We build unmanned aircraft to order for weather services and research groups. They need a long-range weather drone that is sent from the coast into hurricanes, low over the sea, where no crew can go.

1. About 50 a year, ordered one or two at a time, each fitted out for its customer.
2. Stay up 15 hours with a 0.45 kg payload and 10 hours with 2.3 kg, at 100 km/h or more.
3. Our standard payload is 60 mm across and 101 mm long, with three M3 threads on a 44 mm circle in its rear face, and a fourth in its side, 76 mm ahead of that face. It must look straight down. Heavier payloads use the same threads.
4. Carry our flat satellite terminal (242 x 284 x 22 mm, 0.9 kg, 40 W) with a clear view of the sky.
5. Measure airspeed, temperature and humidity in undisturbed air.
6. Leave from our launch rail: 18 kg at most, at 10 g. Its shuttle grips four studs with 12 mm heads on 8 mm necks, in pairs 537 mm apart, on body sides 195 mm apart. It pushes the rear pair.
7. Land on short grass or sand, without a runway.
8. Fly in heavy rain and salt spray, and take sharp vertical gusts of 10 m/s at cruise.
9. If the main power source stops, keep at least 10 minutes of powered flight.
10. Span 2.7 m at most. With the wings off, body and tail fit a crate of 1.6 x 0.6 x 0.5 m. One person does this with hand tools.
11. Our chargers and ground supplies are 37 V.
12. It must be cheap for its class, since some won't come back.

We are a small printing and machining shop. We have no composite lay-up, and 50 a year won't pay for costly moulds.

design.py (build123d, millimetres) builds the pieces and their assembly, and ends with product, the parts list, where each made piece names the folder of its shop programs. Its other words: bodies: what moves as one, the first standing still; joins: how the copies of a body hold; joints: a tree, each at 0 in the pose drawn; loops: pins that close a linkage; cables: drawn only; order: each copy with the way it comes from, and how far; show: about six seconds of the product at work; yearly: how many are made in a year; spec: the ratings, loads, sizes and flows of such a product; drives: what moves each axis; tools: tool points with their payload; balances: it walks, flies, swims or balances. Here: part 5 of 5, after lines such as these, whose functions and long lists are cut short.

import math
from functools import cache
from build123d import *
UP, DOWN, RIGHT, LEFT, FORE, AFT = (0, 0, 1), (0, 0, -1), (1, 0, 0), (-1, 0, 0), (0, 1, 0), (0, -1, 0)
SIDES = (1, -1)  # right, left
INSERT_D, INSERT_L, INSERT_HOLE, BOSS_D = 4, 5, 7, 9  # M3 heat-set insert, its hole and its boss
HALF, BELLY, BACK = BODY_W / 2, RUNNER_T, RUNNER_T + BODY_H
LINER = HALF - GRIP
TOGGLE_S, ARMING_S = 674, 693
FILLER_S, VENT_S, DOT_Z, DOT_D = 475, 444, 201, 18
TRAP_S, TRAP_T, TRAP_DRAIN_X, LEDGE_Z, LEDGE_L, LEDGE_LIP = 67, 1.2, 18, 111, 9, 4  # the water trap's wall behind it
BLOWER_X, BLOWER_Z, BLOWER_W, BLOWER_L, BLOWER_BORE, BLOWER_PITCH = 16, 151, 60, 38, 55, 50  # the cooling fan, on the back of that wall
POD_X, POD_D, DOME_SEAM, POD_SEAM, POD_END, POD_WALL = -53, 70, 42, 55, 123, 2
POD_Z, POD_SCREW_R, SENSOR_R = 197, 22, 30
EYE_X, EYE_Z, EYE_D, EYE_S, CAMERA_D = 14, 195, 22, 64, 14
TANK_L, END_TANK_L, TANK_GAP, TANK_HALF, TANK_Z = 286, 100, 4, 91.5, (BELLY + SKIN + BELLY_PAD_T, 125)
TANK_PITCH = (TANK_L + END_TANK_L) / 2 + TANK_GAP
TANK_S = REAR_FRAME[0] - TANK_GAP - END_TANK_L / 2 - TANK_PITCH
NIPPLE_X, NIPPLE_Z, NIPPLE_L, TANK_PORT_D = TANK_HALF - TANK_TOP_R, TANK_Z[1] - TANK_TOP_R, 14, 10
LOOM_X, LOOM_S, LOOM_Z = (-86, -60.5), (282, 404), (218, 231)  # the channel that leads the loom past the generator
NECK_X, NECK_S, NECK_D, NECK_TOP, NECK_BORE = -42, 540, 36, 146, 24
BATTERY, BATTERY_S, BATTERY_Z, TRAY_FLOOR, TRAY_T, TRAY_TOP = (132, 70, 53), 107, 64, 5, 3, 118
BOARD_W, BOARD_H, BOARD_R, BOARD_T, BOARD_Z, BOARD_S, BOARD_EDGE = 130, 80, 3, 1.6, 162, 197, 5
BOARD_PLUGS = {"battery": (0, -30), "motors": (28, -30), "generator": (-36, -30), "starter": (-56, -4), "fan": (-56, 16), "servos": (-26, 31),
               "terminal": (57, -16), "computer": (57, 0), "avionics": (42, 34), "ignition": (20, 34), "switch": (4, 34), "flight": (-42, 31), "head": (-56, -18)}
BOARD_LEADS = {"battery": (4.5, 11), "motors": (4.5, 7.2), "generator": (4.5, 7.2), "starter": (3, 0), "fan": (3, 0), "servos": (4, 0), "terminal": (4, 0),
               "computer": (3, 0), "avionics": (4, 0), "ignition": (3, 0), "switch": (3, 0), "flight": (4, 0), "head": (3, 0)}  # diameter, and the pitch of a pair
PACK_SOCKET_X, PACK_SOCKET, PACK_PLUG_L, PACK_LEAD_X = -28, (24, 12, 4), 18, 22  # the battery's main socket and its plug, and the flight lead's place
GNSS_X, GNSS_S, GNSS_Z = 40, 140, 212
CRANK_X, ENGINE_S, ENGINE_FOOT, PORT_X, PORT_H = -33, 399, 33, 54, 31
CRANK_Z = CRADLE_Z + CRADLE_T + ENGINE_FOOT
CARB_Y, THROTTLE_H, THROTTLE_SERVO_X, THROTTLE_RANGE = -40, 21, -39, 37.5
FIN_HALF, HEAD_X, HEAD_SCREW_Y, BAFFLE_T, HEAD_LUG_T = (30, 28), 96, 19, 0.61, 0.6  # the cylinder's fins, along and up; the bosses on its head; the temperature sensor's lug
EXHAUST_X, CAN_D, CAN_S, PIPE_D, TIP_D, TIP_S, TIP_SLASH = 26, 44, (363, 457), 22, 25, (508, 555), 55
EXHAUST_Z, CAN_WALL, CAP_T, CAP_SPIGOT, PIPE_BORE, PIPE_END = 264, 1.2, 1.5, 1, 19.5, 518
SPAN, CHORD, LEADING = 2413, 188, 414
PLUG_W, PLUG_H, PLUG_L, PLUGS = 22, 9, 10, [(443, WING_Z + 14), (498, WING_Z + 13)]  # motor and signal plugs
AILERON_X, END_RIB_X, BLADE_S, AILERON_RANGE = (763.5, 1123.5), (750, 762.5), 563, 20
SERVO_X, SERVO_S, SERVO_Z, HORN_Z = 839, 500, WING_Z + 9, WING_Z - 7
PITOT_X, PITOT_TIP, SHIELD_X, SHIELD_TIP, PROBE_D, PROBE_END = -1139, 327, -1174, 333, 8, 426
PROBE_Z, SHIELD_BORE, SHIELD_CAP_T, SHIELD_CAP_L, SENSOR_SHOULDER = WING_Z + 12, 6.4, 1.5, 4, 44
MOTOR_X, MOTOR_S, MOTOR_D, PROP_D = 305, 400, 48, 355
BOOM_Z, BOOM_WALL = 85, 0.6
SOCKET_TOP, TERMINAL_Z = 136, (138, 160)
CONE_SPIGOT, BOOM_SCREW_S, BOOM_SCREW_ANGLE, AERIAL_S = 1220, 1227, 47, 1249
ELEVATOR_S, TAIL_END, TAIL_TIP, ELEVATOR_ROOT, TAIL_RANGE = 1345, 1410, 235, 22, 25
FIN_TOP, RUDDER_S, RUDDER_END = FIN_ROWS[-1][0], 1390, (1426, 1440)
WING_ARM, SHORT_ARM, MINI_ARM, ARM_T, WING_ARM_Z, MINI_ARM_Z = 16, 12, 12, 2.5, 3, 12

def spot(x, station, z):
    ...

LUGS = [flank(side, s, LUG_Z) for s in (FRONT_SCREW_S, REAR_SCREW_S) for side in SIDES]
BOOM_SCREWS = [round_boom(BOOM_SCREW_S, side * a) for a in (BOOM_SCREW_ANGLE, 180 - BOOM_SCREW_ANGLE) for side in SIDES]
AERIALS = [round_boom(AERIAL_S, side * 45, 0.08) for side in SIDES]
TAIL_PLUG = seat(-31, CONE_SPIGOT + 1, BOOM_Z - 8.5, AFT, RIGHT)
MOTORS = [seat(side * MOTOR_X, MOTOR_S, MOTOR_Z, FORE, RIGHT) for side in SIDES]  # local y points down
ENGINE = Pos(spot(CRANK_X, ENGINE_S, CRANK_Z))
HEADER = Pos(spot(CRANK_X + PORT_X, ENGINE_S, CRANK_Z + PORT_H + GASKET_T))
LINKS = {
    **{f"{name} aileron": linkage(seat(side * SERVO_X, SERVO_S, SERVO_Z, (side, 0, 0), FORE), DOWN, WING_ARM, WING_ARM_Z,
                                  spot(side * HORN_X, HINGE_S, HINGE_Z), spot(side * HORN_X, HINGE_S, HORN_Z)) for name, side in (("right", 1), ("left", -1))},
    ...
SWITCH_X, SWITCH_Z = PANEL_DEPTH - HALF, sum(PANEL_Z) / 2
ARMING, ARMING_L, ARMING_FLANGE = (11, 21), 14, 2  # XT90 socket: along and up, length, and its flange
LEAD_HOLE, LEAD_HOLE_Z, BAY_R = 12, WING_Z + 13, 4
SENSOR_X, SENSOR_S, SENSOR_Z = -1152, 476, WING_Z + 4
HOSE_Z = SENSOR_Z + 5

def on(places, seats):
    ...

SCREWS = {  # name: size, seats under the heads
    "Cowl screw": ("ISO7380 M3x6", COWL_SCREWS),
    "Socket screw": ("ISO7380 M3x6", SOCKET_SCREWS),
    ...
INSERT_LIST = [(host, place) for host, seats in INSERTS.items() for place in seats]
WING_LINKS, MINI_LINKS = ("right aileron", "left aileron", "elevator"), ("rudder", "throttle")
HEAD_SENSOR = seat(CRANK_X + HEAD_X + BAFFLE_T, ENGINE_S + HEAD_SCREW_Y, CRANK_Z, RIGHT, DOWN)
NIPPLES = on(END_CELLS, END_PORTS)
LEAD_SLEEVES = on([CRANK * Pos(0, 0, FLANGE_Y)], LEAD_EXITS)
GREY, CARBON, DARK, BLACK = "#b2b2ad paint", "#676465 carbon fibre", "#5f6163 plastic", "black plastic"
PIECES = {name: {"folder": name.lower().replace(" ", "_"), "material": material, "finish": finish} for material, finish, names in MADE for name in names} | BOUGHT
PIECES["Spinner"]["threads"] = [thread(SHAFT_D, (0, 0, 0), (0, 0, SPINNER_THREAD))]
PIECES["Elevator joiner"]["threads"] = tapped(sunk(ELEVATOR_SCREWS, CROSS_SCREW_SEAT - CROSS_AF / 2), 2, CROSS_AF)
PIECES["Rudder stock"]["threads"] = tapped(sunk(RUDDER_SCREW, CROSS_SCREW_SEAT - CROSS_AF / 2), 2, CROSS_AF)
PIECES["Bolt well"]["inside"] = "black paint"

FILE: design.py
WINGS = (("Right", 1, 1), ("Left", -1, 2))  # name, side, copy number


def named(piece, *numbers):
    return [f"{piece}-{n}" for n in numbers]


def put(names, way=None, travel=40):
    return {"put": names.split(", ") if isinstance(names, str) else names, **({"from": list(way), "travel": travel} if way else {})}


def along_seats(piece, seats, numbers, travel):
    """Steps for copies that each come in along their own seat; those that share a direction share a step."""
    steps = {}
    for n in numbers:
        steps.setdefault(tuple(round(v, 5) + 0 for v in Plane(seats[n - 1]).z_dir), []).append(f"{piece}-{n}")
    return [put(names, way, travel) for way, names in steps.items()]


def drive(name, first=1, last=None):
    size, seats = SCREWS[name]
    return along_seats(name, seats, range(first, (last or len(seats)) + 1), float(size.split("x")[-1]) + 3)


def inserts(host):
    return along_seats("Insert", [place for _, place in INSERT_LIST], [k + 1 for k, (name, _) in enumerate(INSERT_LIST) if name == host], INSERT_L + 3)


def group(name, *steps):
    return {"group": name, "steps": [step for item in steps for step in (item if isinstance(item, list) else [item])]}


def bush(number, link):
    return put(named("Eye bush", number), -LINKS[link]["axis"], 3)


def keep(number, link):
    return put(named("Keeper", number), -LINKS[link]["axis"], 2.5)

def wing_order(hand, side, n):
    out, inboard, link = (side, 0, 0), (-side, 0, 0), f"{hand.lower()} aileron"
    return [
        group(f"{hand} wing frame", put(f"Wing spar-{n}"), put(f"Spar stop-{n}", inboard, 300), put(f"{hand} root rib-1", inboard), inserts(f"{hand} root rib-1"),
              *[put(f"Wing rib-{4 * n - 3 + k}", out, 900) for k in range(3)], put(f"{hand} servo frame-1", out, 350), put(f"Wing rib-{4 * n}", out, 120),
              put(f"Incidence pin-{n}", inboard), put(named("Six-pin plug", 2 * n - 1, 2 * n), inboard)),
        group(f"{hand} aileron", put(f"{hand} aileron spar-1"), bush(n, link), put(f"Aileron blade-{n}", AFT, 45)),
        group(f"{hand} aileron servo", put(f"{hand} servo cover-1"), put(f"Flat servo-{n}, Flat servo arm-{n}", UP), drive("Servo screw", 3 * n - 2, 3 * n)),
        group(f"{hand} tip", put(f"{hand} tip cap-1"), inserts(f"{hand} tip cap-1"),
              [put("Air data sensor-1", RIGHT, 70), put("Pitot probe-1", FORE), put("Humidity probe-1", FORE), put("Humidity sensor-1", FORE, 90), put("Probe cap-1", FORE, 10)] if side < 0 else []),
        group(f"{hand} motor", put([f"Motor {part}-{n}" for part in ("base", "windings", "magnets", "bell")]), put(f"Motor mount-{n}", AFT), drive("Motor screw", 4 * n - 3, 4 * n)),
        group(f"{hand} nacelle", put(f"Nacelle-{n}"), inserts(f"Nacelle-{n}"), put(f"@{hand} motor", FORE), drive("Mount screw", 2 * n - 1, 2 * n)),
        group(f"{hand} wing", put(f"{hand} wing skin-1"), put(f"@{hand} wing frame", inboard, 1020), put(f"{hand} end rib-1", out, 400), put(f"Hinge rod-{n}", out, 400),
              put(f"@{hand} aileron", out, 400), put(f"@{hand} tip", out), drive("Tip screw", 2 * n - 1, 2 * n), put(f"@{hand} aileron servo", DOWN), drive("Cover screw", 4 * n - 3, 4 * n),
              put(f"Aileron pushrod-{n}", out, 12), keep(2 * n - 1, link), keep(2 * n, link), put(f"@{hand} nacelle", FORE, 80)),
        group(f"{hand} tailplane", put(f"Tailplane-{n}"), put(f"{hand} elevator-1", AFT), put(f"Elevator pin-{n}", out, 190)),
    ]


def parts(n, *pieces):
    """The pieces of the n-th copy of a bought unit."""
    return [f"{piece}-{n}" for piece in pieces]


WITH_INSERTS = ["Front frame", "Rear frame", "Deck rail", "Rear holder"]
ORDER = [
    *[group(name, put(f"{name}-1"), inserts(f"{name}-1")) for name in WITH_INSERTS],
    *[group(f"{hand} wing cheek", put(f"{hand} wing cheek-1"), inserts(f"{hand} wing cheek-1"), put(f"Fuel fitting-{3 - n}", (side, 0, 0), 25),
            put(named("Six-pin socket", 2 * n - 1, 2 * n), (side, 0, 0), 20)) for hand, side, n in WINGS],
    group("Switch frame", put("Switch frame-1"), inserts("Switch frame-1"), put("Arming socket-1", RIGHT, 20)),
    group("Cooling duct", put("Cooling duct-1"), inserts("Cooling duct-1"), put("Duct seal-1", AFT, 15)),
    group("firewall", put("Firewall-1"), put("Firewall facing-1", FORE, 10), put("Firewall seal-1", UP)),
    group("board case", put("Board case-1"), put("Lead seal-1", FORE, 10)),
    group("rotor", put("Generator hub-1"), put("Generator rotor-1", AFT)),  # bonded and cured on the bench; it enters the stator on its hub, which the crank's nose guides
    group("housing", put("Generator housing-1"), along_seats("Lead sleeve", LEAD_SLEEVES, (1, 2, 3, 4), 10)),
    group("generator set", put("Engine-1, Crankshaft-1, Throttle lever-1"), put("Cylinder baffle-1", RIGHT, 70), put("Head sensor-1", RIGHT, 10), drive("Baffle screw"),
          put("Crank key-1", RIGHT, 10), put("@housing", FORE, 60), drive("Housing screw"), put("Generator stator-1, Generator windings-1", FORE, 50),
          put("@rotor", FORE, 55), put("Flywheel-1", FORE), put("Crank washer-1", FORE), put("Crank nut-1", FORE), put("Generator fan-1", FORE), drive("Fan screw"),
          put("Cradle-1", DOWN), drive("Engine screw"), put("Throttle bracket-1", LEFT), drive("Bracket screw"), put("Mini servo-2, Mini servo arm-2", UP), drive("Servo screw", 12, 13),
          put("Throttle pushrod-1", UP), keep(9, "throttle"), keep(10, "throttle")),
    group("autopilot", put("Pilot tray-1"), put("Autopilot-1", UP), drive("Autopilot screw")),
    *[group(name, put(f"End tank-{n}"), put(named("Tank nipple", 2 * n - 1, 2 * n), way, 20)) for name, n, way in (("front cell", 1, AFT), ("rear cell", 2, FORE))],
    group("tank", put("Belly pad-1"), put("Fuel tank-1", UP), put("Tank stopper-1", UP, 150), put("Cell pad-1", FORE, 10), put("Cell pad-2", AFT, 10),
          put("@front cell", FORE, 20), put("@rear cell", AFT, 20), put(named("Tank pad", 1, 2, 3), UP, 10)),
    group("chassis", put("Deck-1"), put("Heat shield-1", UP), put("Deck seal-1", RIGHT, 10), put("Deck seal-2", LEFT, 10),
          put("@Left wing cheek", LEFT), put("Joiner sleeve-1", RIGHT, 210), put("@Right wing cheek", RIGHT), put("@firewall", UP, 110),
          [put(parts(n, "Bumper plate", "Bumper rubber"), FORE, 15) for n in (1, 2)], put(named("Buffer washer", 1, 2), AFT, 10), put(named("Buffer nut", 5, 6), AFT, 10),
          [put(parts(n, "Buffer foot", "Buffer rubber", "Buffer plate"), UP) for n in (1, 2, 3, 4)], drive("Buffer screw"),
          put("@generator set", UP, 110), put(named("Buffer nut", 1, 2, 3, 4), UP, 10), put("@Deck rail", LEFT), put("@Cooling duct", RIGHT, 100),
          put("@Switch frame", UP), put(["Ignition unit-1", "Mission computer-1", "Radio-1", "Servo regulator-1", "Starter controller-1", *named("Motor controller", 1, 2)], UP, 110), drive("Deck screw", 5),
          put(named("Tray damper", 1, 2, 3, 4), UP), drive("Damper screw"), put("@autopilot", UP), drive("Pilot tray screw"),
          put("@Front frame", FORE), put("@Rear frame", AFT), drive("Deck screw", 1, 4),
          put("Navigation aerial-1", UP), drive("Front bay screw"), put("Battery tray-1", FORE), drive("Battery tray screw"),
          put("Case gasket-1", FORE, 60), put("Power board-1", FORE, 60), put("@board case", FORE, 60), drive("Case screw"),
          put("Front pad-1", AFT, 10), put("Cell pad-3", FORE, 10), put("@tank", DOWN, 160), {"put": named("Tank strap", 1, 2, 3), "in_place": "tied"}),
    group("muffler", put("Exhaust header-1"), put("Muffler can-1", UP), put(named("Bolt well", 1, 2), UP), put("Muffler cap-1", FORE), put("Tailpipe-1", AFT), put("Rain collar-1", DOWN)),
    group("switches", put("Switch panel-1"), put("Master switch-1", RIGHT), put("Panel nut-1", LEFT)),
    group("dome", put("Pod dome-1"), put("Infrared window-1", DOWN, 10)),
    group("pod", put("Pod body-1"), put("Weather sensor-1", FORE, 90), put("@dome", FORE, 60), drive("Dome screw")),
    group("nose", put("Nose cowl-1"), inserts("Nose cowl-1"), put("Camera-1", AFT, 140), put("Cooling fan-1", AFT, 140), drive("Cooling fan screw"), put("@pod", FORE, 100), drive("Pod screw")),
    group("rear body", put("Boom socket-1"), inserts("Boom socket-1"), put("Tail boom-1", AFT, 300), put("Front holder-1", UP, 50), drive("Holder screw", 1, 2), put(named("Terminal pad", 1, 2), UP),
          put("Terminal-1", AFT, 300), put("@Rear holder", AFT, 200), drive("Holder screw", 3, 4), put("Rear fairing-1", UP, 100), drive("Holder screw", 5, 7)),
    *[step for wing in WINGS for step in wing_order(*wing)],
    group("elevator lever", put("Elevator joiner-1"), put("Elevator lever-1", LEFT, 70), bush(3, "elevator")),
    group("elevator drive", put("Flat servo-3, Short servo arm-1"), put("Elevator pushrod-1", LEFT), keep(5, "elevator"), put("@elevator lever", RIGHT, 12), keep(6, "elevator")),
    group("tiller", put("Rudder stock-1"), put("Tiller-1", DOWN), bush(4, "rudder")),
    group("rudder drive", put("Mini servo-1, Mini servo arm-1"), put("Rudder pushrod-1", UP), keep(7, "rudder"), put("@tiller", DOWN, 12), keep(8, "rudder")),
    group("fin", put("Tail cone-1"), inserts("Tail cone-1"), along_seats("Stub aerial", AERIALS, (1, 2), 20), along_seats("Panel nut", [Pos()] + on(AERIALS, [Rot(180, 0, 0)]), (2, 3), 10),
          put("Rudder-1", AFT), put("Rudder pin-1", UP, 180)),
    group("tail", put("Tail pan-1"), inserts("Tail pan-1"), put("@elevator drive", UP, 60), drive("Servo screw", 7, 9), put("@rudder drive", UP, 60), drive("Servo screw", 10, 11),
          put("Six-pin plug-5", UP), put("Six-pin socket-5", FORE, 15), put("@fin", UP, 50), drive("Pan screw"), put("Tail spar-1", RIGHT, 220), put("@Right tailplane", RIGHT, 130), put("@Left tailplane", LEFT, 130), drive("Tail lock screw"),
          drive("Cross screw")),
    put("Fuselage shell-1"), put(named("Belly runner", 1, 2), DOWN), put("Chassis stop-1", UP, 10), put("Exhaust fairing-1", UP),
    put("@chassis", FORE, 600), put("Exhaust gasket-1", UP, 30), *drive("Chassis screw"), *along_seats("Rail lug", LUGS, (1, 2, 3, 4), 10), *drive("Lug screw"),
    put("@muffler", UP, 60), *drive("Muffler screw"), put("Exhaust tip-1", AFT), put("Louvre panel-1", RIGHT), *drive("Louvre screw"), put("@switches", LEFT), *drive("Panel screw"),
    put("Cap washer-1", LEFT, 10), put("Filler cap-1", LEFT), put("Cap washer-2", RIGHT, 10), put("Vent cap-1", RIGHT),
    put("Hole plug-1", RIGHT, 15), put("Right root fairing-1", RIGHT), put("Left root fairing-1", LEFT), *drive("Root fairing screw"),
    put("Battery-1", UP, 30), {"put": named("Battery strap", 1, 2), "in_place": "tied"}, put("@nose", FORE, 130), *drive("Cowl screw"),
    put("@rear body", AFT), *drive("Socket screw"), put("@tail", AFT), *along_seats("Boom washer", BOOM_SCREWS, (1, 2, 3, 4), 8), *drive("Boom screw"),
    put("Wing joiner-1", RIGHT, 520), put("@Right wing", RIGHT, 300), put("@Left wing", LEFT, 300), *drive("Wing lock screw"),
    put(named("Propeller", 1, 2), FORE), put(named("Spinner", 1, 2), FORE), put("Arming plug-1", LEFT),
]


def joined(how, host, *others):
    return [[other, host, how] for other in others]


def wing_joins(hand, _, n):
    ribs = [*named("Wing rib", *range(4 * n - 3, 4 * n + 1)), f"{hand} root rib-1", f"{hand} servo frame-1"]
    return (joined("glue", f"Wing spar-{n}", *ribs, f"Spar stop-{n}") + joined("glue", f"{hand} wing skin-1", *ribs, f"{hand} end rib-1", f"Nacelle-{n}")
            + joined("glue", f"{hand} root rib-1", f"Incidence pin-{n}", *named("Six-pin plug", 2 * n - 1, 2 * n))
            + joined("glue", f"{hand} end rib-1", f"Hinge rod-{n}") + joined("glue", f"{hand} aileron spar-1", f"Aileron blade-{n}", f"Eye bush-{n}") + joined("glue", f"Tailplane-{n}", f"Elevator pin-{n}")
            + joined("glue", f"{hand} wing cheek-1", "Joiner sleeve-1", "Firewall-1", f"Fuel fitting-{3 - n}", *named("Six-pin socket", 2 * n - 1, 2 * n)))


RODS = dict(zip(LINKS, ["Aileron pushrod-1", "Aileron pushrod-2", "Elevator pushrod-1", "Rudder pushrod-1", "Throttle pushrod-1"]))
SERVOS = dict(zip(LINKS, [("Flat servo-1", "Flat servo arm-1"), ("Flat servo-2", "Flat servo arm-2"), ("Flat servo-3", "Short servo arm-1"),
                          ("Mini servo-1", "Mini servo arm-1"), ("Mini servo-2", "Mini servo arm-2")]))
SURFACES = {  # copies, range, least torque at the hinge (the servo's, through the levers), speed
    "right aileron": (["Right aileron spar-1", "Aileron blade-1", "Eye bush-1"], AILERON_RANGE, 1.5, 310),
    "left aileron": (["Left aileron spar-1", "Aileron blade-2", "Eye bush-2"], AILERON_RANGE, 1.5, 310),
    "elevator": (["Right elevator-1", "Left elevator-1", "Elevator joiner-1", "Elevator lever-1", "Eye bush-3", "Cross screw-1", "Cross screw-2"], TAIL_RANGE, 1.9, 270),
    "rudder": (["Rudder-1", "Rudder stock-1", "Tiller-1", "Eye bush-4", "Cross screw-3"], TAIL_RANGE, 0.65, 600),
    "throttle": (["Throttle lever-1"], THROTTLE_RANGE, 1, 600),
}
JOINS = [
    *[[f"Insert-{k + 1}", host, "press"] for k, (host, _) in enumerate(INSERT_LIST)],  # knurled, and melted in with a hot tip
    *[join for wing in WINGS for join in wing_joins(*wing)],
    *[join for k, rod in enumerate(RODS.values()) for join in joined("press", rod, *named("Keeper", 2 * k + 1, 2 * k + 2))],  # sprung teeth bite the wire
    *joined("glue", "Fuselage shell-1", "Belly runner-1", "Belly runner-2", "Chassis stop-1", "Exhaust fairing-1"),
    *joined("glue", "Deck-1", "Firewall-1", "Heat shield-1", *named("Deck seal", 1, 2), *named("Tank strap", 1, 2, 3)),  # the seals with silicone adhesive; the straps lie open until the tanks are in
    *joined("glue", "Front frame-1", "Front pad-1", "Case gasket-1"), *joined("glue", "Rear frame-1", "Cell pad-3"), *joined("glue", "Board case-1", "Lead seal-1"),
    *joined("glue", "Belly pad-1", *named("Cell pad", 1, 2)),  # contact adhesive
    *joined("glue", "Firewall-1", "Firewall facing-1", "Firewall seal-1"), *joined("glue", "Pod dome-1", "Infrared window-1"),
    *joined("snap", "Pod body-1", "Pod dome-1"), *joined("glue", "Nose cowl-1", "Camera-1"), *joined("glue", "Boom socket-1", "Tail boom-1", *named("Terminal pad", 1, 2)),
    *joined("glue", "Left tip cap-1", "Pitot probe-1", "Humidity probe-1", "Air data sensor-1"), *joined("glue", "Humidity probe-1", "Humidity sensor-1", "Probe cap-1"),
    *joined("glue", "Tail cone-1", "Rudder pin-1"), *joined("glue", "Elevator lever-1", "Elevator joiner-1", "Eye bush-3"), *joined("glue", "Tiller-1", "Rudder stock-1", "Eye bush-4"),
    *joined("glue", "Switch frame-1", "Arming socket-1"), *joined("glue", "Tail pan-1", "Six-pin plug-5"), *joined("glue", "Cooling duct-1", "Duct seal-1"),
    *joined("glue", "Generator housing-1", "Generator stator-1", *named("Lead sleeve", 1, 2, 3, 4)), *joined("glue", "Generator hub-1", "Generator rotor-1"),  # retaining compound and cement, good to 180 C
    *joined("weld", "Muffler can-1", "Exhaust header-1", "Bolt well-1", "Bolt well-2", "Muffler cap-1", "Tailpipe-1"),  # TIG
    *joined("press", "Tailpipe-1", "Exhaust tip-1"), *joined("press", "Exhaust header-1", "Rain collar-1"),  # rubber stretched on
    *joined("press", "Fuel tank-1", "Tank stopper-1"),  # it goes in loose, and its own screw swells it
    *[join for n in (1, 2) for join in joined("weld", f"End tank-{n}", *named("Tank nipple", 2 * n - 1, 2 * n))],  # hot-gas welded
    *joined("press", "Arming socket-1", "Arming plug-1"), *joined("press", "Six-pin plug-5", "Six-pin socket-5"),  # sprung contacts hold them, and a hand parts them
    *joined("snap", "Fuselage shell-1", "Hole plug-1"),
    *[[f"Tank strap-{n}", pad, "glue"] for n in (1, 2, 3) for pad in ("Belly pad-1", f"Tank pad-{n}")],  # contact adhesive
    *[[f"Tank strap-{n}", cell, "tie"] for n, cell in enumerate(("End tank-1", "Fuel tank-1", "End tank-2"), 1)],  # drawn tight through a buckle and closed by hook and loop
    *[[f"Battery strap-{n}", host, "tie"] for n in (1, 2) for host in ("Battery-1", "Battery tray-1")],  # likewise
]


def hinge(name, base, at, axis, swing=None):
    return {"name": name, "type": "hinge", "on": base, "moves": name, "at": list(at), "axis": list(axis), **({"range": [-swing, swing]} if swing else {})}


def lead(d, finish, *corners, bend=5):
    """A cable through corner points (x, station, z); each corner is rounded to so many diameters, or as widely as its neighbours allow."""
    points = [spot(*corner) for corner in corners]
    ways = [(b - a).normalized() for a, b in zip(points, points[1:])]
    need = [0, *(math.tan(math.radians(a.get_angle(b)) / 2) for a, b in zip(ways, ways[1:])), 0]
    through = [(points[0], ways[0])]
    for k in range(1, len(points) - 1):
        radius = min(bend * d, *((points[j + 1] - points[j]).length / (need[j] + need[j + 1]) - 0.2 for j in (k - 1, k)))
        through += [(points[k] - ways[k - 1] * radius * need[k], ways[k - 1]), (points[k] + ways[k] * radius * need[k], ways[k])]
    through.append((points[-1], ways[-1]))
    return {"d": d, "finish": finish, "through": [["airframe", [round(v, 2) for v in point], [round(v, 4) for v in way]] for point, way in through]}


def cores(d, colours, *corners):
    """A lead as its separate cores, which keep their places round the lead's middle."""
    middle = [(Vector(point), Vector(way)) for _, point, way in lead(max(d, 3.5), LEAD, *corners)["through"]]
    cables, spread = [], d / 2 / math.sin(math.pi / len(colours)) + 0.05
    for k, colour in enumerate(colours):
        last = middle[0][1]
        off, through = Plane((0, 0, 0), z_dir=last).x_dir.rotate(Axis((0, 0, 0), last), 360 * k / len(colours)) * spread, []
        for point, way in middle:
            off, last = off - (last + way) * off.dot(way) / (1 + last.dot(way)), way
            through.append(["airframe", [round(v, 2) for v in point + off], list(way)])
        cables.append({"d": d, "finish": colour, "through": through})
    return cables


def from_generator(k, last):
    """The first three corners of a lead that leaves the generator's housing and runs forward beside it to a station."""
    start, corner = ((LEAD_SLEEVES[k] * Pos(0, 0, out)).position for out in (-4, 13.5))
    return (start.X, -start.Y, start.Z), (corner.X, -corner.Y, corner.Z), (corner.X, last, corner.Z)


def from_board(plug, reach, pole=0):
    """The first two corners of a lead that leaves a plug on the power board, straight through the case; pole, 1 or -1, is one lead of a pair."""
    (x, y), off = BOARD_PLUGS[plug], pole * BOARD_LEADS[plug][1] / 2
    return (off - x, BOARD_S - 10, BOARD_Z + y), (off - x, reach, BOARD_Z + y)


def from_cell(k, out):
    """A corner on the axis of the k-th nipple, so far outside its cell's wall."""
    point = (NIPPLES[k] * Pos(0, 0, out)).position
    return point.X, -point.Y, point.Z


def to_socket(x, station, top, arch):
    """The last two corners of a lead that comes down into a unit's socket."""
    return (x, station, arch), (x, station, top)


def lane(k, first, last):
    """Two corners, at these stations, in the k-th lane of the loom channel."""
    x, z = LOOM_X[1] - 4.5 - 5 * (k % 4), LOOM_Z[0] + 4 + 5 * (k // 4)
    return (x, first, z), (x, last, z)


RED, BLUE, YELLOW, HOSE = "red rubber", "blue rubber", "yellow rubber", "#d8c23a rubber"  # silicone leads and fuel hose
LEAD = "black rubber"
PHASES, SERVO_CORES = (BLUE, YELLOW, RED), (RED, LEAD, YELLOW)
MOTOR_CORES = (*PHASES, LEAD)  # the fourth is a sleeve round the index sensor's three wires
BATTERY_EXIT_S, BATTERY_TOP = BATTERY_S + BATTERY[1] / 2 - 3.5, BATTERY_Z + BATTERY[2]
PACK_POLES, PACK_SOCKET_Z = {pole: PACK_SOCKET_X + pole * BOARD_LEADS["battery"][1] / 2 for pole in SIDES}, BATTERY_TOP + PACK_SOCKET[2]
FLIGHT_PLUG_Z = (126, 148)
(MOTOR_PLUG_S, MOTOR_PLUG_Z), (SIGNAL_PLUG_S, SIGNAL_PLUG_Z) = PLUGS
ARMING_BACK, TOGGLE_BACK, PLUG_BACK, TAIL_PLUG_Z = ARMING_L - LINER, SWITCH_X + 11.7, LINER + PLUG_L, TAIL_PLUG.position.Z
# Rails:
#   37 V bus (30 to 42 V): the starter controller, 27 A behind a 40 A fuse, and the battery, 45 A behind its 60 A fuse; 44 A peak, 22 A in cruise.
#     The generator's own voltage stays under the pack's; its controller steps it up, to 41.5 V and 5 A of charge at most. Two surge diodes clamp the bus.
#   two 37 V flight rails, 4.5 A peak in all: each through one diode from the bus, and through another from the pack's flight output, which has its own switch and 10 A fuse.
#     If the pack's main output trips or the bus is shorted, autopilot, servos and ignition stay on.
#   7.4 V, 12 A, from the servo regulator, behind a 5 A fuse on the first flight rail: the autopilot's servo rail
#   7.4 V, 5 A, from the second, on the power board: autopilot and ignition
#   3.3 V on the power board for its controller and CAN; 5 V, 2 A, from the autopilot for radio and navigation
# Loads:
#   battery: the master switch's first pole, on the pack's switch input, turns both its outputs on
#   each propeller motor (30 A peak, which its propeller asks only at full throttle on 41.5 V): its own controller, limited to 20 A on the bus, and three 2 mm2 cores and
#     the index sensor's lead through the wing's motor plug. Both hang on the board's 50 A motor fuse; the arming plug breaks their plus lead and is the stop
#   generator (27 A a phase, 105 A for the second of a start): three 3.3 mm2 cores and the Hall lead to the starter controller, which the board's starter plug commands
#   ignition: 7.4 V through the master switch's second pole and the board's cut-out, which drops when control power fails; Hall sensor, plug and carburettor leads on the engine
#   cooling fan (0.8 A): the board's fan plug, with a 2 A fuse, a speed signal and its tacho; with the head sensor's plug, the board sees a stalled fan or a hot engine, and stops that
#   five servos (2 A each at stall) and the air data sensor with the pitot's heater (1.4 A): the servo rail, through the wing's signal plug and the plug in the tail pan
#   terminal (1.1 A) and mission computer with payload and camera (0.4 A): fused outputs of the bus
# No two sockets on the power board take the same plug.
# Heavy leads, phases, the fan's and the navigation lead and most servo leads run as single cores; every other lead is one sleeve round its two, three or more cores.
# Leads are tied into the loom channel and to the frames; the ties and the slack beside each plug aren't drawn
CABLES = [
    # bus
    *[lead(4.5, colour, *from_board("battery", 149, pole), *to_socket(PACK_POLES[pole], BATTERY_S, PACK_SOCKET_Z + PACK_PLUG_L, 168), bend=3.2) for pole, colour in ((-1, RED), (1, LEAD))],
    lead(4, RED, *from_board("flight", 137), *to_socket(PACK_LEAD_X, BATTERY_EXIT_S, FLIGHT_PLUG_Z[1], 156)),
    lead(4, RED, *to_socket(PACK_LEAD_X, BATTERY_EXIT_S, BATTERY_TOP, FLIGHT_PLUG_Z[0])),
    lead(4.5, RED, *from_board("motors", 141, -1), *lane(2, 141, 632), (-39, ARMING_S, 214), (-50, ARMING_S, SWITCH_Z + 5.5), (ARMING_BACK, ARMING_S, SWITCH_Z + 5.5), bend=3.5),
    lead(4.5, LEAD, *from_board("motors", 135, 1), *lane(1, 137, 541), *to_socket(-57, 611, 151, 170), bend=3.5),
    lead(4, RED, (ARMING_BACK, ARMING_S - 2.1, SWITCH_Z - 5.5), (-58, ARMING_S - 2.1, SWITCH_Z - 5.5), (-58, 660, 156), (-71, 638, 174), *to_socket(-71, 611, 151, 174)),
    lead(4, RED, (ARMING_BACK, ARMING_S + 2.1, SWITCH_Z - 5.5), (-30, ARMING_S + 2.1, SWITCH_Z - 5.5), (50, 645, 176), *to_socket(71, 611, 151, 176)),
    lead(4, LEAD, (-64, 611, 151), (-64, 611, 166), (-50, 638, 180), *to_socket(61, 611, 151, 166)),
    lead(4, RED, *from_board("servos", 134), (2, 134, 224), (7, 214, 224), (-4, 236, 234), (-44, 250, 234), *lane(9, 262, 500), (-44, 560, 229), (1, 640, 200), *to_socket(1, 663, 151, 180)),
    lead(4, RED, (37, 663, 151), (37, 663, 186), (26, 600, 196), *to_socket(12, 573, 170, 196)),
    lead(3, LEAD, (-50, BATTERY_S + BATTERY[1] / 2, BATTERY_Z + 40), (-50, 153, BATTERY_Z + 40), (-86, 156, 142), (-90, 158, 196), (-86, 164, 222), *lane(7, 192, 652), (-38, TOGGLE_S + 3.2, 205), (-42, TOGGLE_S + 3.2, SWITCH_Z), (TOGGLE_BACK, TOGGLE_S + 3.2, SWITCH_Z)),
    # propeller motors
    *[core for side in SIDES for core in cores(3.2, MOTOR_CORES, (side * 90.5, MOTOR_PLUG_S, MOTOR_PLUG_Z - PLUG_H / 2), (side * 90.5, MOTOR_PLUG_S, 143.5), (side * 75.7, 466, 143.5), (side * 75.7, 505, 143.5),
                                               (side * 75, 535, 180), *to_socket(side * 71, 569, 151, 180))],
    *[core for side in SIDES for core in cores(3.2, MOTOR_CORES, (side * PLUG_BACK, MOTOR_PLUG_S, MOTOR_PLUG_Z), (side * MOTOR_X, MOTOR_PLUG_S, LEAD_HOLE_Z), (side * MOTOR_X, MOTOR_S - 6, LEAD_HOLE_Z))],
    # generator set
    *[lead(d, colour, *from_generator(k, 280), (36, 268, 198 - 9 * k), *to_socket(36, 233.5 + 5 * k, 155, 198 - 9 * k), bend=3) for k, (d, colour) in enumerate(zip((4, 4, 4, 3), (*PHASES, LEAD)))],
    *[lead(4.5, colour, *from_board("generator", 141 - 6 * k, 1 - 2 * k), (77, 141 - 6 * k, 160 + 6 * k), (77, 212, 169 + 6 * k), *to_socket(80, 234 + 6 * k, 155, 172 + 6 * k), bend=3.5) for k, colour in enumerate((RED, LEAD))],
    lead(3, YELLOW, *from_board("starter", 145), (76, 145, 184), *to_socket(82, 248, 155, 184)),
    *cores(1.2, (*SERVO_CORES, BLUE), *from_board("fan", 130), (58, TRAP_S + 20, BLOWER_Z + 16), (BLOWER_X + BLOWER_W / 2, TRAP_S + 20, BLOWER_Z + 16)),
    lead(3, YELLOW, *from_board("head", 143), (84, 143, 147), (86, 204, 147), (91.5, 220, 146), (91.5, 375, 146), *to_socket(HEAD_SENSOR.position.X + 1.8, ENGINE_S + HEAD_SCREW_Y, CRANK_Z - 15, 146)),
    lead(3, RED, *from_board("ignition", 146), (-23, 146, 217), (-28, 215, 222), *to_socket(-75, 239, 161, 195)),
    lead(3, LEAD, *from_board("switch", 142), (-14, 142, 222), (-13, 214, 222), (-50, 240, 223), (-70, 258, 228), *lane(6, 275, 619), (-38, TOGGLE_S - 3.2, 204), (-42, TOGGLE_S - 3.2, SWITCH_Z), (TOGGLE_BACK, TOGGLE_S - 3.2, SWITCH_Z)),
    lead(5, LEAD, (-33, 247, 161), (-33, 247, 200), (40, 249, 228), (72, 340, 228), *to_socket(76, ENGINE_S, CRANK_Z + 9, 226)),
    lead(3, LEAD, (-75, 254, 161), (-75, 254, 196), (-42, 278, 229), *to_socket(CRANK_X, 361, CRANK_Z + 21, 231)),
    lead(3, LEAD, (-33, 255, 161), (-33, 255, 205), (-23, 285, 229), *to_socket(CRANK_X + 10, ENGINE_S - CARB_Y + 8, CRANK_Z + 15, 230)),
    # avionics
    lead(4, RED, *from_board("terminal", 144), (-78, 144, 180), *lane(3, 148, 700), (-74, 762, 200), (-74, 762, 110), *to_socket(-71, 810, TERMINAL_Z[0] + 7, 110), bend=3.5),
    lead(4, YELLOW, *from_board("avionics", 143), *lane(0, 145, 498), (-56, 524, 208), (-16, 553, 203), *to_socket(-3, 573, 170, 188), bend=3.5),
    lead(3, RED, *from_board("computer", 147), (-72, 149, 212), (-70, 212, 212), *to_socket(-15, 243, 159, 190), bend=3.5),
    lead(3, YELLOW, (-15, 255, 159), (-15, 255, 185), (-52, 262, 222), *lane(4, 278, 505), (-50, 535, 214), (-24, 565, 200), *to_socket(1, 577, 170, 192)),
    lead(4, YELLOW, (19, 255, 159), (19, 255, 205), (-30, 248, 222), (-60, 262, 232), *lane(5, 280, 702), (-66, 756, 200), (-66, 762, 116), *to_socket(-65, 810, TERMINAL_Z[0] + 7, 116)),
    lead(3, YELLOW, (POD_X, POD_END + 4, POD_Z), (POD_X, 137, POD_Z), (-33, 137, 211), (-27, 221, 212), *to_socket(19, 243, 159, 192)),
    lead(3, YELLOW, (EYE_X, EYE_S + 28, EYE_Z), (EYE_X, 115, EYE_Z), (0, 140, 212), (-4, 220, 212), *to_socket(19, 249, 159, 200)),
    *cores(1.2, (*SERVO_CORES, BLUE), (GNSS_X - 22, GNSS_S + 16, GNSS_Z + 5), (-2, GNSS_S + 16, GNSS_Z + 5), (-2, 212, 217), (-12, 245, 232), (-48, 263, 234), *lane(8, 285, 495), (-46, 512, 226), *to_socket(-4, 517, 170, 215)),
    *cores(1.2, SERVO_CORES, (CRANK_X + THROTTLE_SERVO_X + 7.5, 446, 180), (-55, 446, 180), (-52, 456, 163), (-42, 464, 153), (-42, 494, 153), (-28, 500, 160), (-26, 503, 184), *to_socket(0, 515, 170, 184)),
    *[lead(3.5, YELLOW, (side * (LINER - PLUG_L), SIGNAL_PLUG_S, SIGNAL_PLUG_Z), (side * 45, SIGNAL_PLUG_S, SIGNAL_PLUG_Z), (4 + side * 14, 497, 192), *to_socket(6 + side * 3, 517, 170, 192)) for side in SIDES],
    *[lead(3, YELLOW, (4 + side * 8.5, 577, 170), (4 + side * 8.5, 577, 182), *to_socket(side * 60, 569, 151, 182)) for side in SIDES],
    # wings; the two clear hoses carry total and static pressure
    *[core for side in SIDES for core in cores(1.2, SERVO_CORES, (side * PLUG_BACK, SIGNAL_PLUG_S, 169), (side * 780, SIGNAL_PLUG_S, 168), (side * (SERVO_X - 32), SIGNAL_PLUG_S, SERVO_Z))],
    lead(3, YELLOW, (-PLUG_BACK, SIGNAL_PLUG_S, 173), (-760, SIGNAL_PLUG_S, 176), (-1090, SIGNAL_PLUG_S, 175), (SENSOR_X, 502, 168), (SENSOR_X, SENSOR_S + 10, SENSOR_Z + 4)),
    *[lead(3, "clear", (PITOT_X + off, PROBE_END, PROBE_Z - 1), (PITOT_X + off, 436, PROBE_Z - 1), (SENSOR_X + nipple, 452, HOSE_Z), (SENSOR_X + nipple, SENSOR_S - 15, HOSE_Z)) for off, nipple in ((1.6, 9), (-1.6, 2))],
    lead(2, RED, (PITOT_X, PROBE_END, PROBE_Z + 2), (PITOT_X, 450, PROBE_Z + 6), *to_socket(SENSOR_X + 8, SENSOR_S, SENSOR_Z + 8, SENSOR_Z + 16)),
    lead(3, YELLOW, (SHIELD_X, PROBE_END - 20, PROBE_Z), (SHIELD_X, 440, PROBE_Z), (SHIELD_X, SENSOR_S, SENSOR_Z + 4), (SENSOR_X - 12, SENSOR_S, SENSOR_Z + 4)),
    # radio and tail
    lead(3, YELLOW, (8.5, 573, 170), (8.5, 573, 190), (-6, 660, 190), *to_socket(0, 693, 153, 186)),
    *cores(1.2, SERVO_CORES, (4, 577, 170), (4, 577, 182), (6, 755, 167), (8, 760, 116), (-4, 1000, 112), (-4, 1070, 55), (-4, 1120, 105), (-35, 1185, TAIL_PLUG_Z), (-35, CONE_SPIGOT - 9, TAIL_PLUG_Z)),
    *cores(1.2, SERVO_CORES, (5, 573, 170), (5, 573, 188), (14, 711, 170), (13, 760, 116), (4, 1000, 112), (4, 1070, 55), (4, 1120, 105), (-27, 1185, TAIL_PLUG_Z), (-27, CONE_SPIGOT - 9, TAIL_PLUG_Z)),
    *cores(1.2, SERVO_CORES, (-27, CONE_SPIGOT + 11, TAIL_PLUG_Z), (-27, 1246, TAIL_PLUG_Z), (-10, 1250, 91), *to_socket(20, 1236, BOOM_Z - 7, 91)),
    *cores(1.2, SERVO_CORES, (-35, CONE_SPIGOT + 11, TAIL_PLUG_Z), (-35, 1252, TAIL_PLUG_Z), (-12, 1266, 96), (22, 1272, 98), (23, 1292, 94), (29, 1292, 62), (18.5, 1292, 62)),
    *[lead(2.5, LEAD, (x, 706, 153), (x, 706, 172), (10 + side * 9, 735, 172), (10 + side * 9, 760, 116), (side * 22, 1010, 112), (side * 22, 1080, 58), (side * 20, 1150, 110), (side * 16, 1205, 101), (side * 16, 1247, 101), (side * 27.8, 1248.2, 112.8)) for side, x in ((1, 40), (-1, 0))],
    # in-line plugs, where a motor and the tail's aerials come off; the motor's is drawn out through the leading edge on its slack
    *[lead(9.5, BLACK, (side * 280, MOTOR_PLUG_S, LEAD_HOLE_Z), (side * 258, MOTOR_PLUG_S, LEAD_HOLE_Z)) for side in SIDES],
    *[lead(8, "brass", (side * 16, 1212, 101), (side * 16, 1230, 101)) for side in SIDES],
    # sealed, keyed plugs outside the board's case, where the battery (main, flight, switch) and the cowl with its fan come off
    *[lead(10.5, BLACK, (x, BATTERY_S, PACK_SOCKET_Z + PACK_PLUG_L), (x, BATTERY_S, PACK_SOCKET_Z)) for x in PACK_POLES.values()],
    lead(8, BLACK, *((PACK_LEAD_X, BATTERY_EXIT_S, z) for z in FLIGHT_PLUG_Z)),
    lead(7, BLACK, (-87, 156.5, 156), (-89, 157.5, 182)),
    lead(8, BLACK, (56.3, 124, 176.5), (57.2, 104, 171.3)),
    # fuel: feed, fill and vent, in fire sleeve ahead of the firewall; then the series, from rear cell to front cell and from there to the middle one, with slack for their swell
    lead(5, HOSE, (NECK_X + 5, NECK_S - 4, 160), (NECK_X + 5, NECK_S - 4, CRANK_Z + 9), (CRANK_X - 8, 495, CRANK_Z + 9), (CRANK_X - 8, ENGINE_S + 58, CRANK_Z + 9)),
    lead(5, HOSE, (17 - HALF, FILLER_S, DOT_Z), (-61, FILLER_S, DOT_Z - 1), *to_socket(NECK_X - 6, NECK_S - 2, 160, DOT_Z - 3)),
    lead(6, HOSE, (HALF - 17, VENT_S, DOT_Z), (54, VENT_S, DOT_Z + 2), (54, 546, DOT_Z + 2), (54, 546, 165), (NIPPLE_X, 546, 139), (NIPPLE_X, 546, NIPPLE_Z), from_cell(3, 3), bend=3.1),
    lead(6, HOSE, from_cell(2, 3), from_cell(2, 30), *((-NIPPLE_X - 7 * (k % 2), TANK_S + 30 * (3 - k), NIPPLE_Z + 9 * (k % 2)) for k in range(1, 6)), from_cell(1, 30), from_cell(1, 3)),
    lead(6, HOSE, from_cell(0, 3), (NIPPLE_X, 528, NIPPLE_Z), (NIPPLE_X, 528, 139), (36, 538, 180), *to_socket(NECK_X + 2, NECK_S + 6, 160, 180), bend=3.1),
    # in each end cell, a limp pickup hose with its clunk, and a stiff riser to the top
    *[cable for k, way in ((0, 1), (2, -1)) for cable in (
        lead(6, HOSE, from_cell(k, -3), from_cell(k, -50), (way * 40, TANK_S - way * TANK_PITCH, TANK_Z[0] + 6), (way * 8, TANK_S - way * TANK_PITCH, TANK_Z[0] + 6), bend=3.1),
        lead(8, "brass", (way * 8, TANK_S - way * TANK_PITCH, TANK_Z[0] + 6), (-way * 10, TANK_S - way * TANK_PITCH, TANK_Z[0] + 6)),
        lead(6, "clear", from_cell(k + 1, -3), from_cell(k + 1, -24), (-way * 55, TANK_S - way * TANK_PITCH, TANK_Z[1] - 5)))],
]

product = {
    "name": "Dragoon weather drone",
    "yearly": 50,
    "balances": True,
    "pieces": PIECES,
    "bodies": {
        "airframe": ["Fuselage shell-1"],
        **{f"{hand.lower()} propeller": [f"{part}-{n}" for part in ("Motor bell", "Motor magnets", "Propeller", "Spinner")] for hand, _, n in WINGS},
        "crank": ["Crankshaft-1", "Crank key-1", "Generator hub-1", "Generator rotor-1", "Flywheel-1", "Crank washer-1", "Crank nut-1", "Generator fan-1", *named("Fan screw", 1, 2, 3)],
        **{name: SURFACES[name][0] for name in LINKS},
        **{f"{name} servo": [SERVOS[name][1]] for name in LINKS},
        **{f"{name} rod": [RODS[name], *named("Keeper", 2 * k + 1, 2 * k + 2)] for k, name in enumerate(LINKS)},
    },
    "joins": JOINS,
    "joints": [
        *[hinge(f"{hand.lower()} propeller", "airframe", MOTORS[n - 1].position, FORE) for hand, _, n in WINGS],
        hinge("crank", "airframe", ENGINE.position, FORE),
        *[hinge(name, "airframe", link["pivot"], UP if name in MINI_LINKS else RIGHT, SURFACES[name][1]) for name, link in LINKS.items()],
        # servo arms and rods swing only as far as their surface lets them, 51 degrees at most; they follow the loops and have no range of their own
        *[hinge(f"{name} servo", "airframe", link["case"].position, link["axis"]) for name, link in LINKS.items()],
        *[hinge(f"{name} rod", f"{name} servo", link["eyes"][0] + link["axis"] * ARM_T / 2, link["axis"]) for name, link in LINKS.items()],
    ],
    "loops": [{"between": [f"{name} rod", name], "at": list(link["eyes"][1] + link["axis"] * ARM_T / 2), "axis": list(link["axis"])} for name, link in LINKS.items()],
    "drives": [
        *[{"joint": f"{hand.lower()} propeller", "by": [f"Motor base-{n}", f"Motor bell-{n}"], "rated": 0.7, "peak": 1.1, "speed": 7500 * 6} for hand, _, n in WINGS],
        {"joint": "crank", "by": ["Generator stator-1", "Generator rotor-1"], "rated": 1.25, "peak": 4, "speed": 9000 * 6},  # as the starter; once the engine fires, its piston turns the crank and this machine generates
        *[{"joint": name, "by": list(SERVOS[name]), "rated": round(torque / 3, 2), "peak": torque, "speed": speed} for name, (_, _, torque, speed) in SURFACES.items()],  # through arm and pushrod
    ],
    "tools": [{"on": "Weather sensor-1", "at": list(spot(POD_X, POD_SEAM, POD_Z)), "payload_kg": 2.3}],
    "cables": CABLES,
    "order": ORDER,
    "show": [
        {"move": {"throttle": -30, "crank": 360, "right aileron": 20, "left aileron": -20}, "seconds": 0.8},
        {"move": {"throttle": 0, "crank": 1080, "right propeller": 360, "left propeller": 360, "right aileron": -20, "left aileron": 20, "rudder": 25}, "seconds": 1, "steady": True},
        {"move": {"throttle": 35, "crank": 2160, "right propeller": 1440, "left propeller": 1440, "right aileron": 0, "left aileron": 0, "rudder": 0, "elevator": -25}, "seconds": 1.2, "steady": True},
        {"move": {"crank": 3240, "right propeller": 2520, "left propeller": 2520, "right aileron": 20, "left aileron": -20, "rudder": -25, "elevator": 0}, "seconds": 1.2, "steady": True},
        {"move": {"throttle": 10, "crank": 4320, "right propeller": 3600, "left propeller": 3600, "right aileron": -12, "left aileron": 12, "rudder": 12, "elevator": 25}, "seconds": 1.2, "steady": True},
        {"move": {"throttle": 0, "crank": 4680, "right propeller": 3960, "left propeller": 3960, "right aileron": 0, "left aileron": 0, "rudder": 0, "elevator": 0}, "seconds": 1},
    ],
    "spec": {"size": [SPAN, RUDDER_END[1], None], "volts": 37,
             "hot": {"Engine-1": 130, "Muffler can-1": 200},  # estimates for cylinder and muffler, in the airstream
             "loads": [{"joint": name, "newton_metres": moment} for name, moment in (("right aileron", 0.55), ("left aileron", 0.55), ("elevator", 0.7), ("rudder", 0.22))],  # full travel at top speed
             "flows": [{"of": "exhaust gas", "bar": 0.1, "in": list(HEADER.position + (0, 0, 2)), "out": list(spot(EXHAUST_X, PIPE_END, EXHAUST_Z)), "bore": 13}],
             "grams": 9450},
}
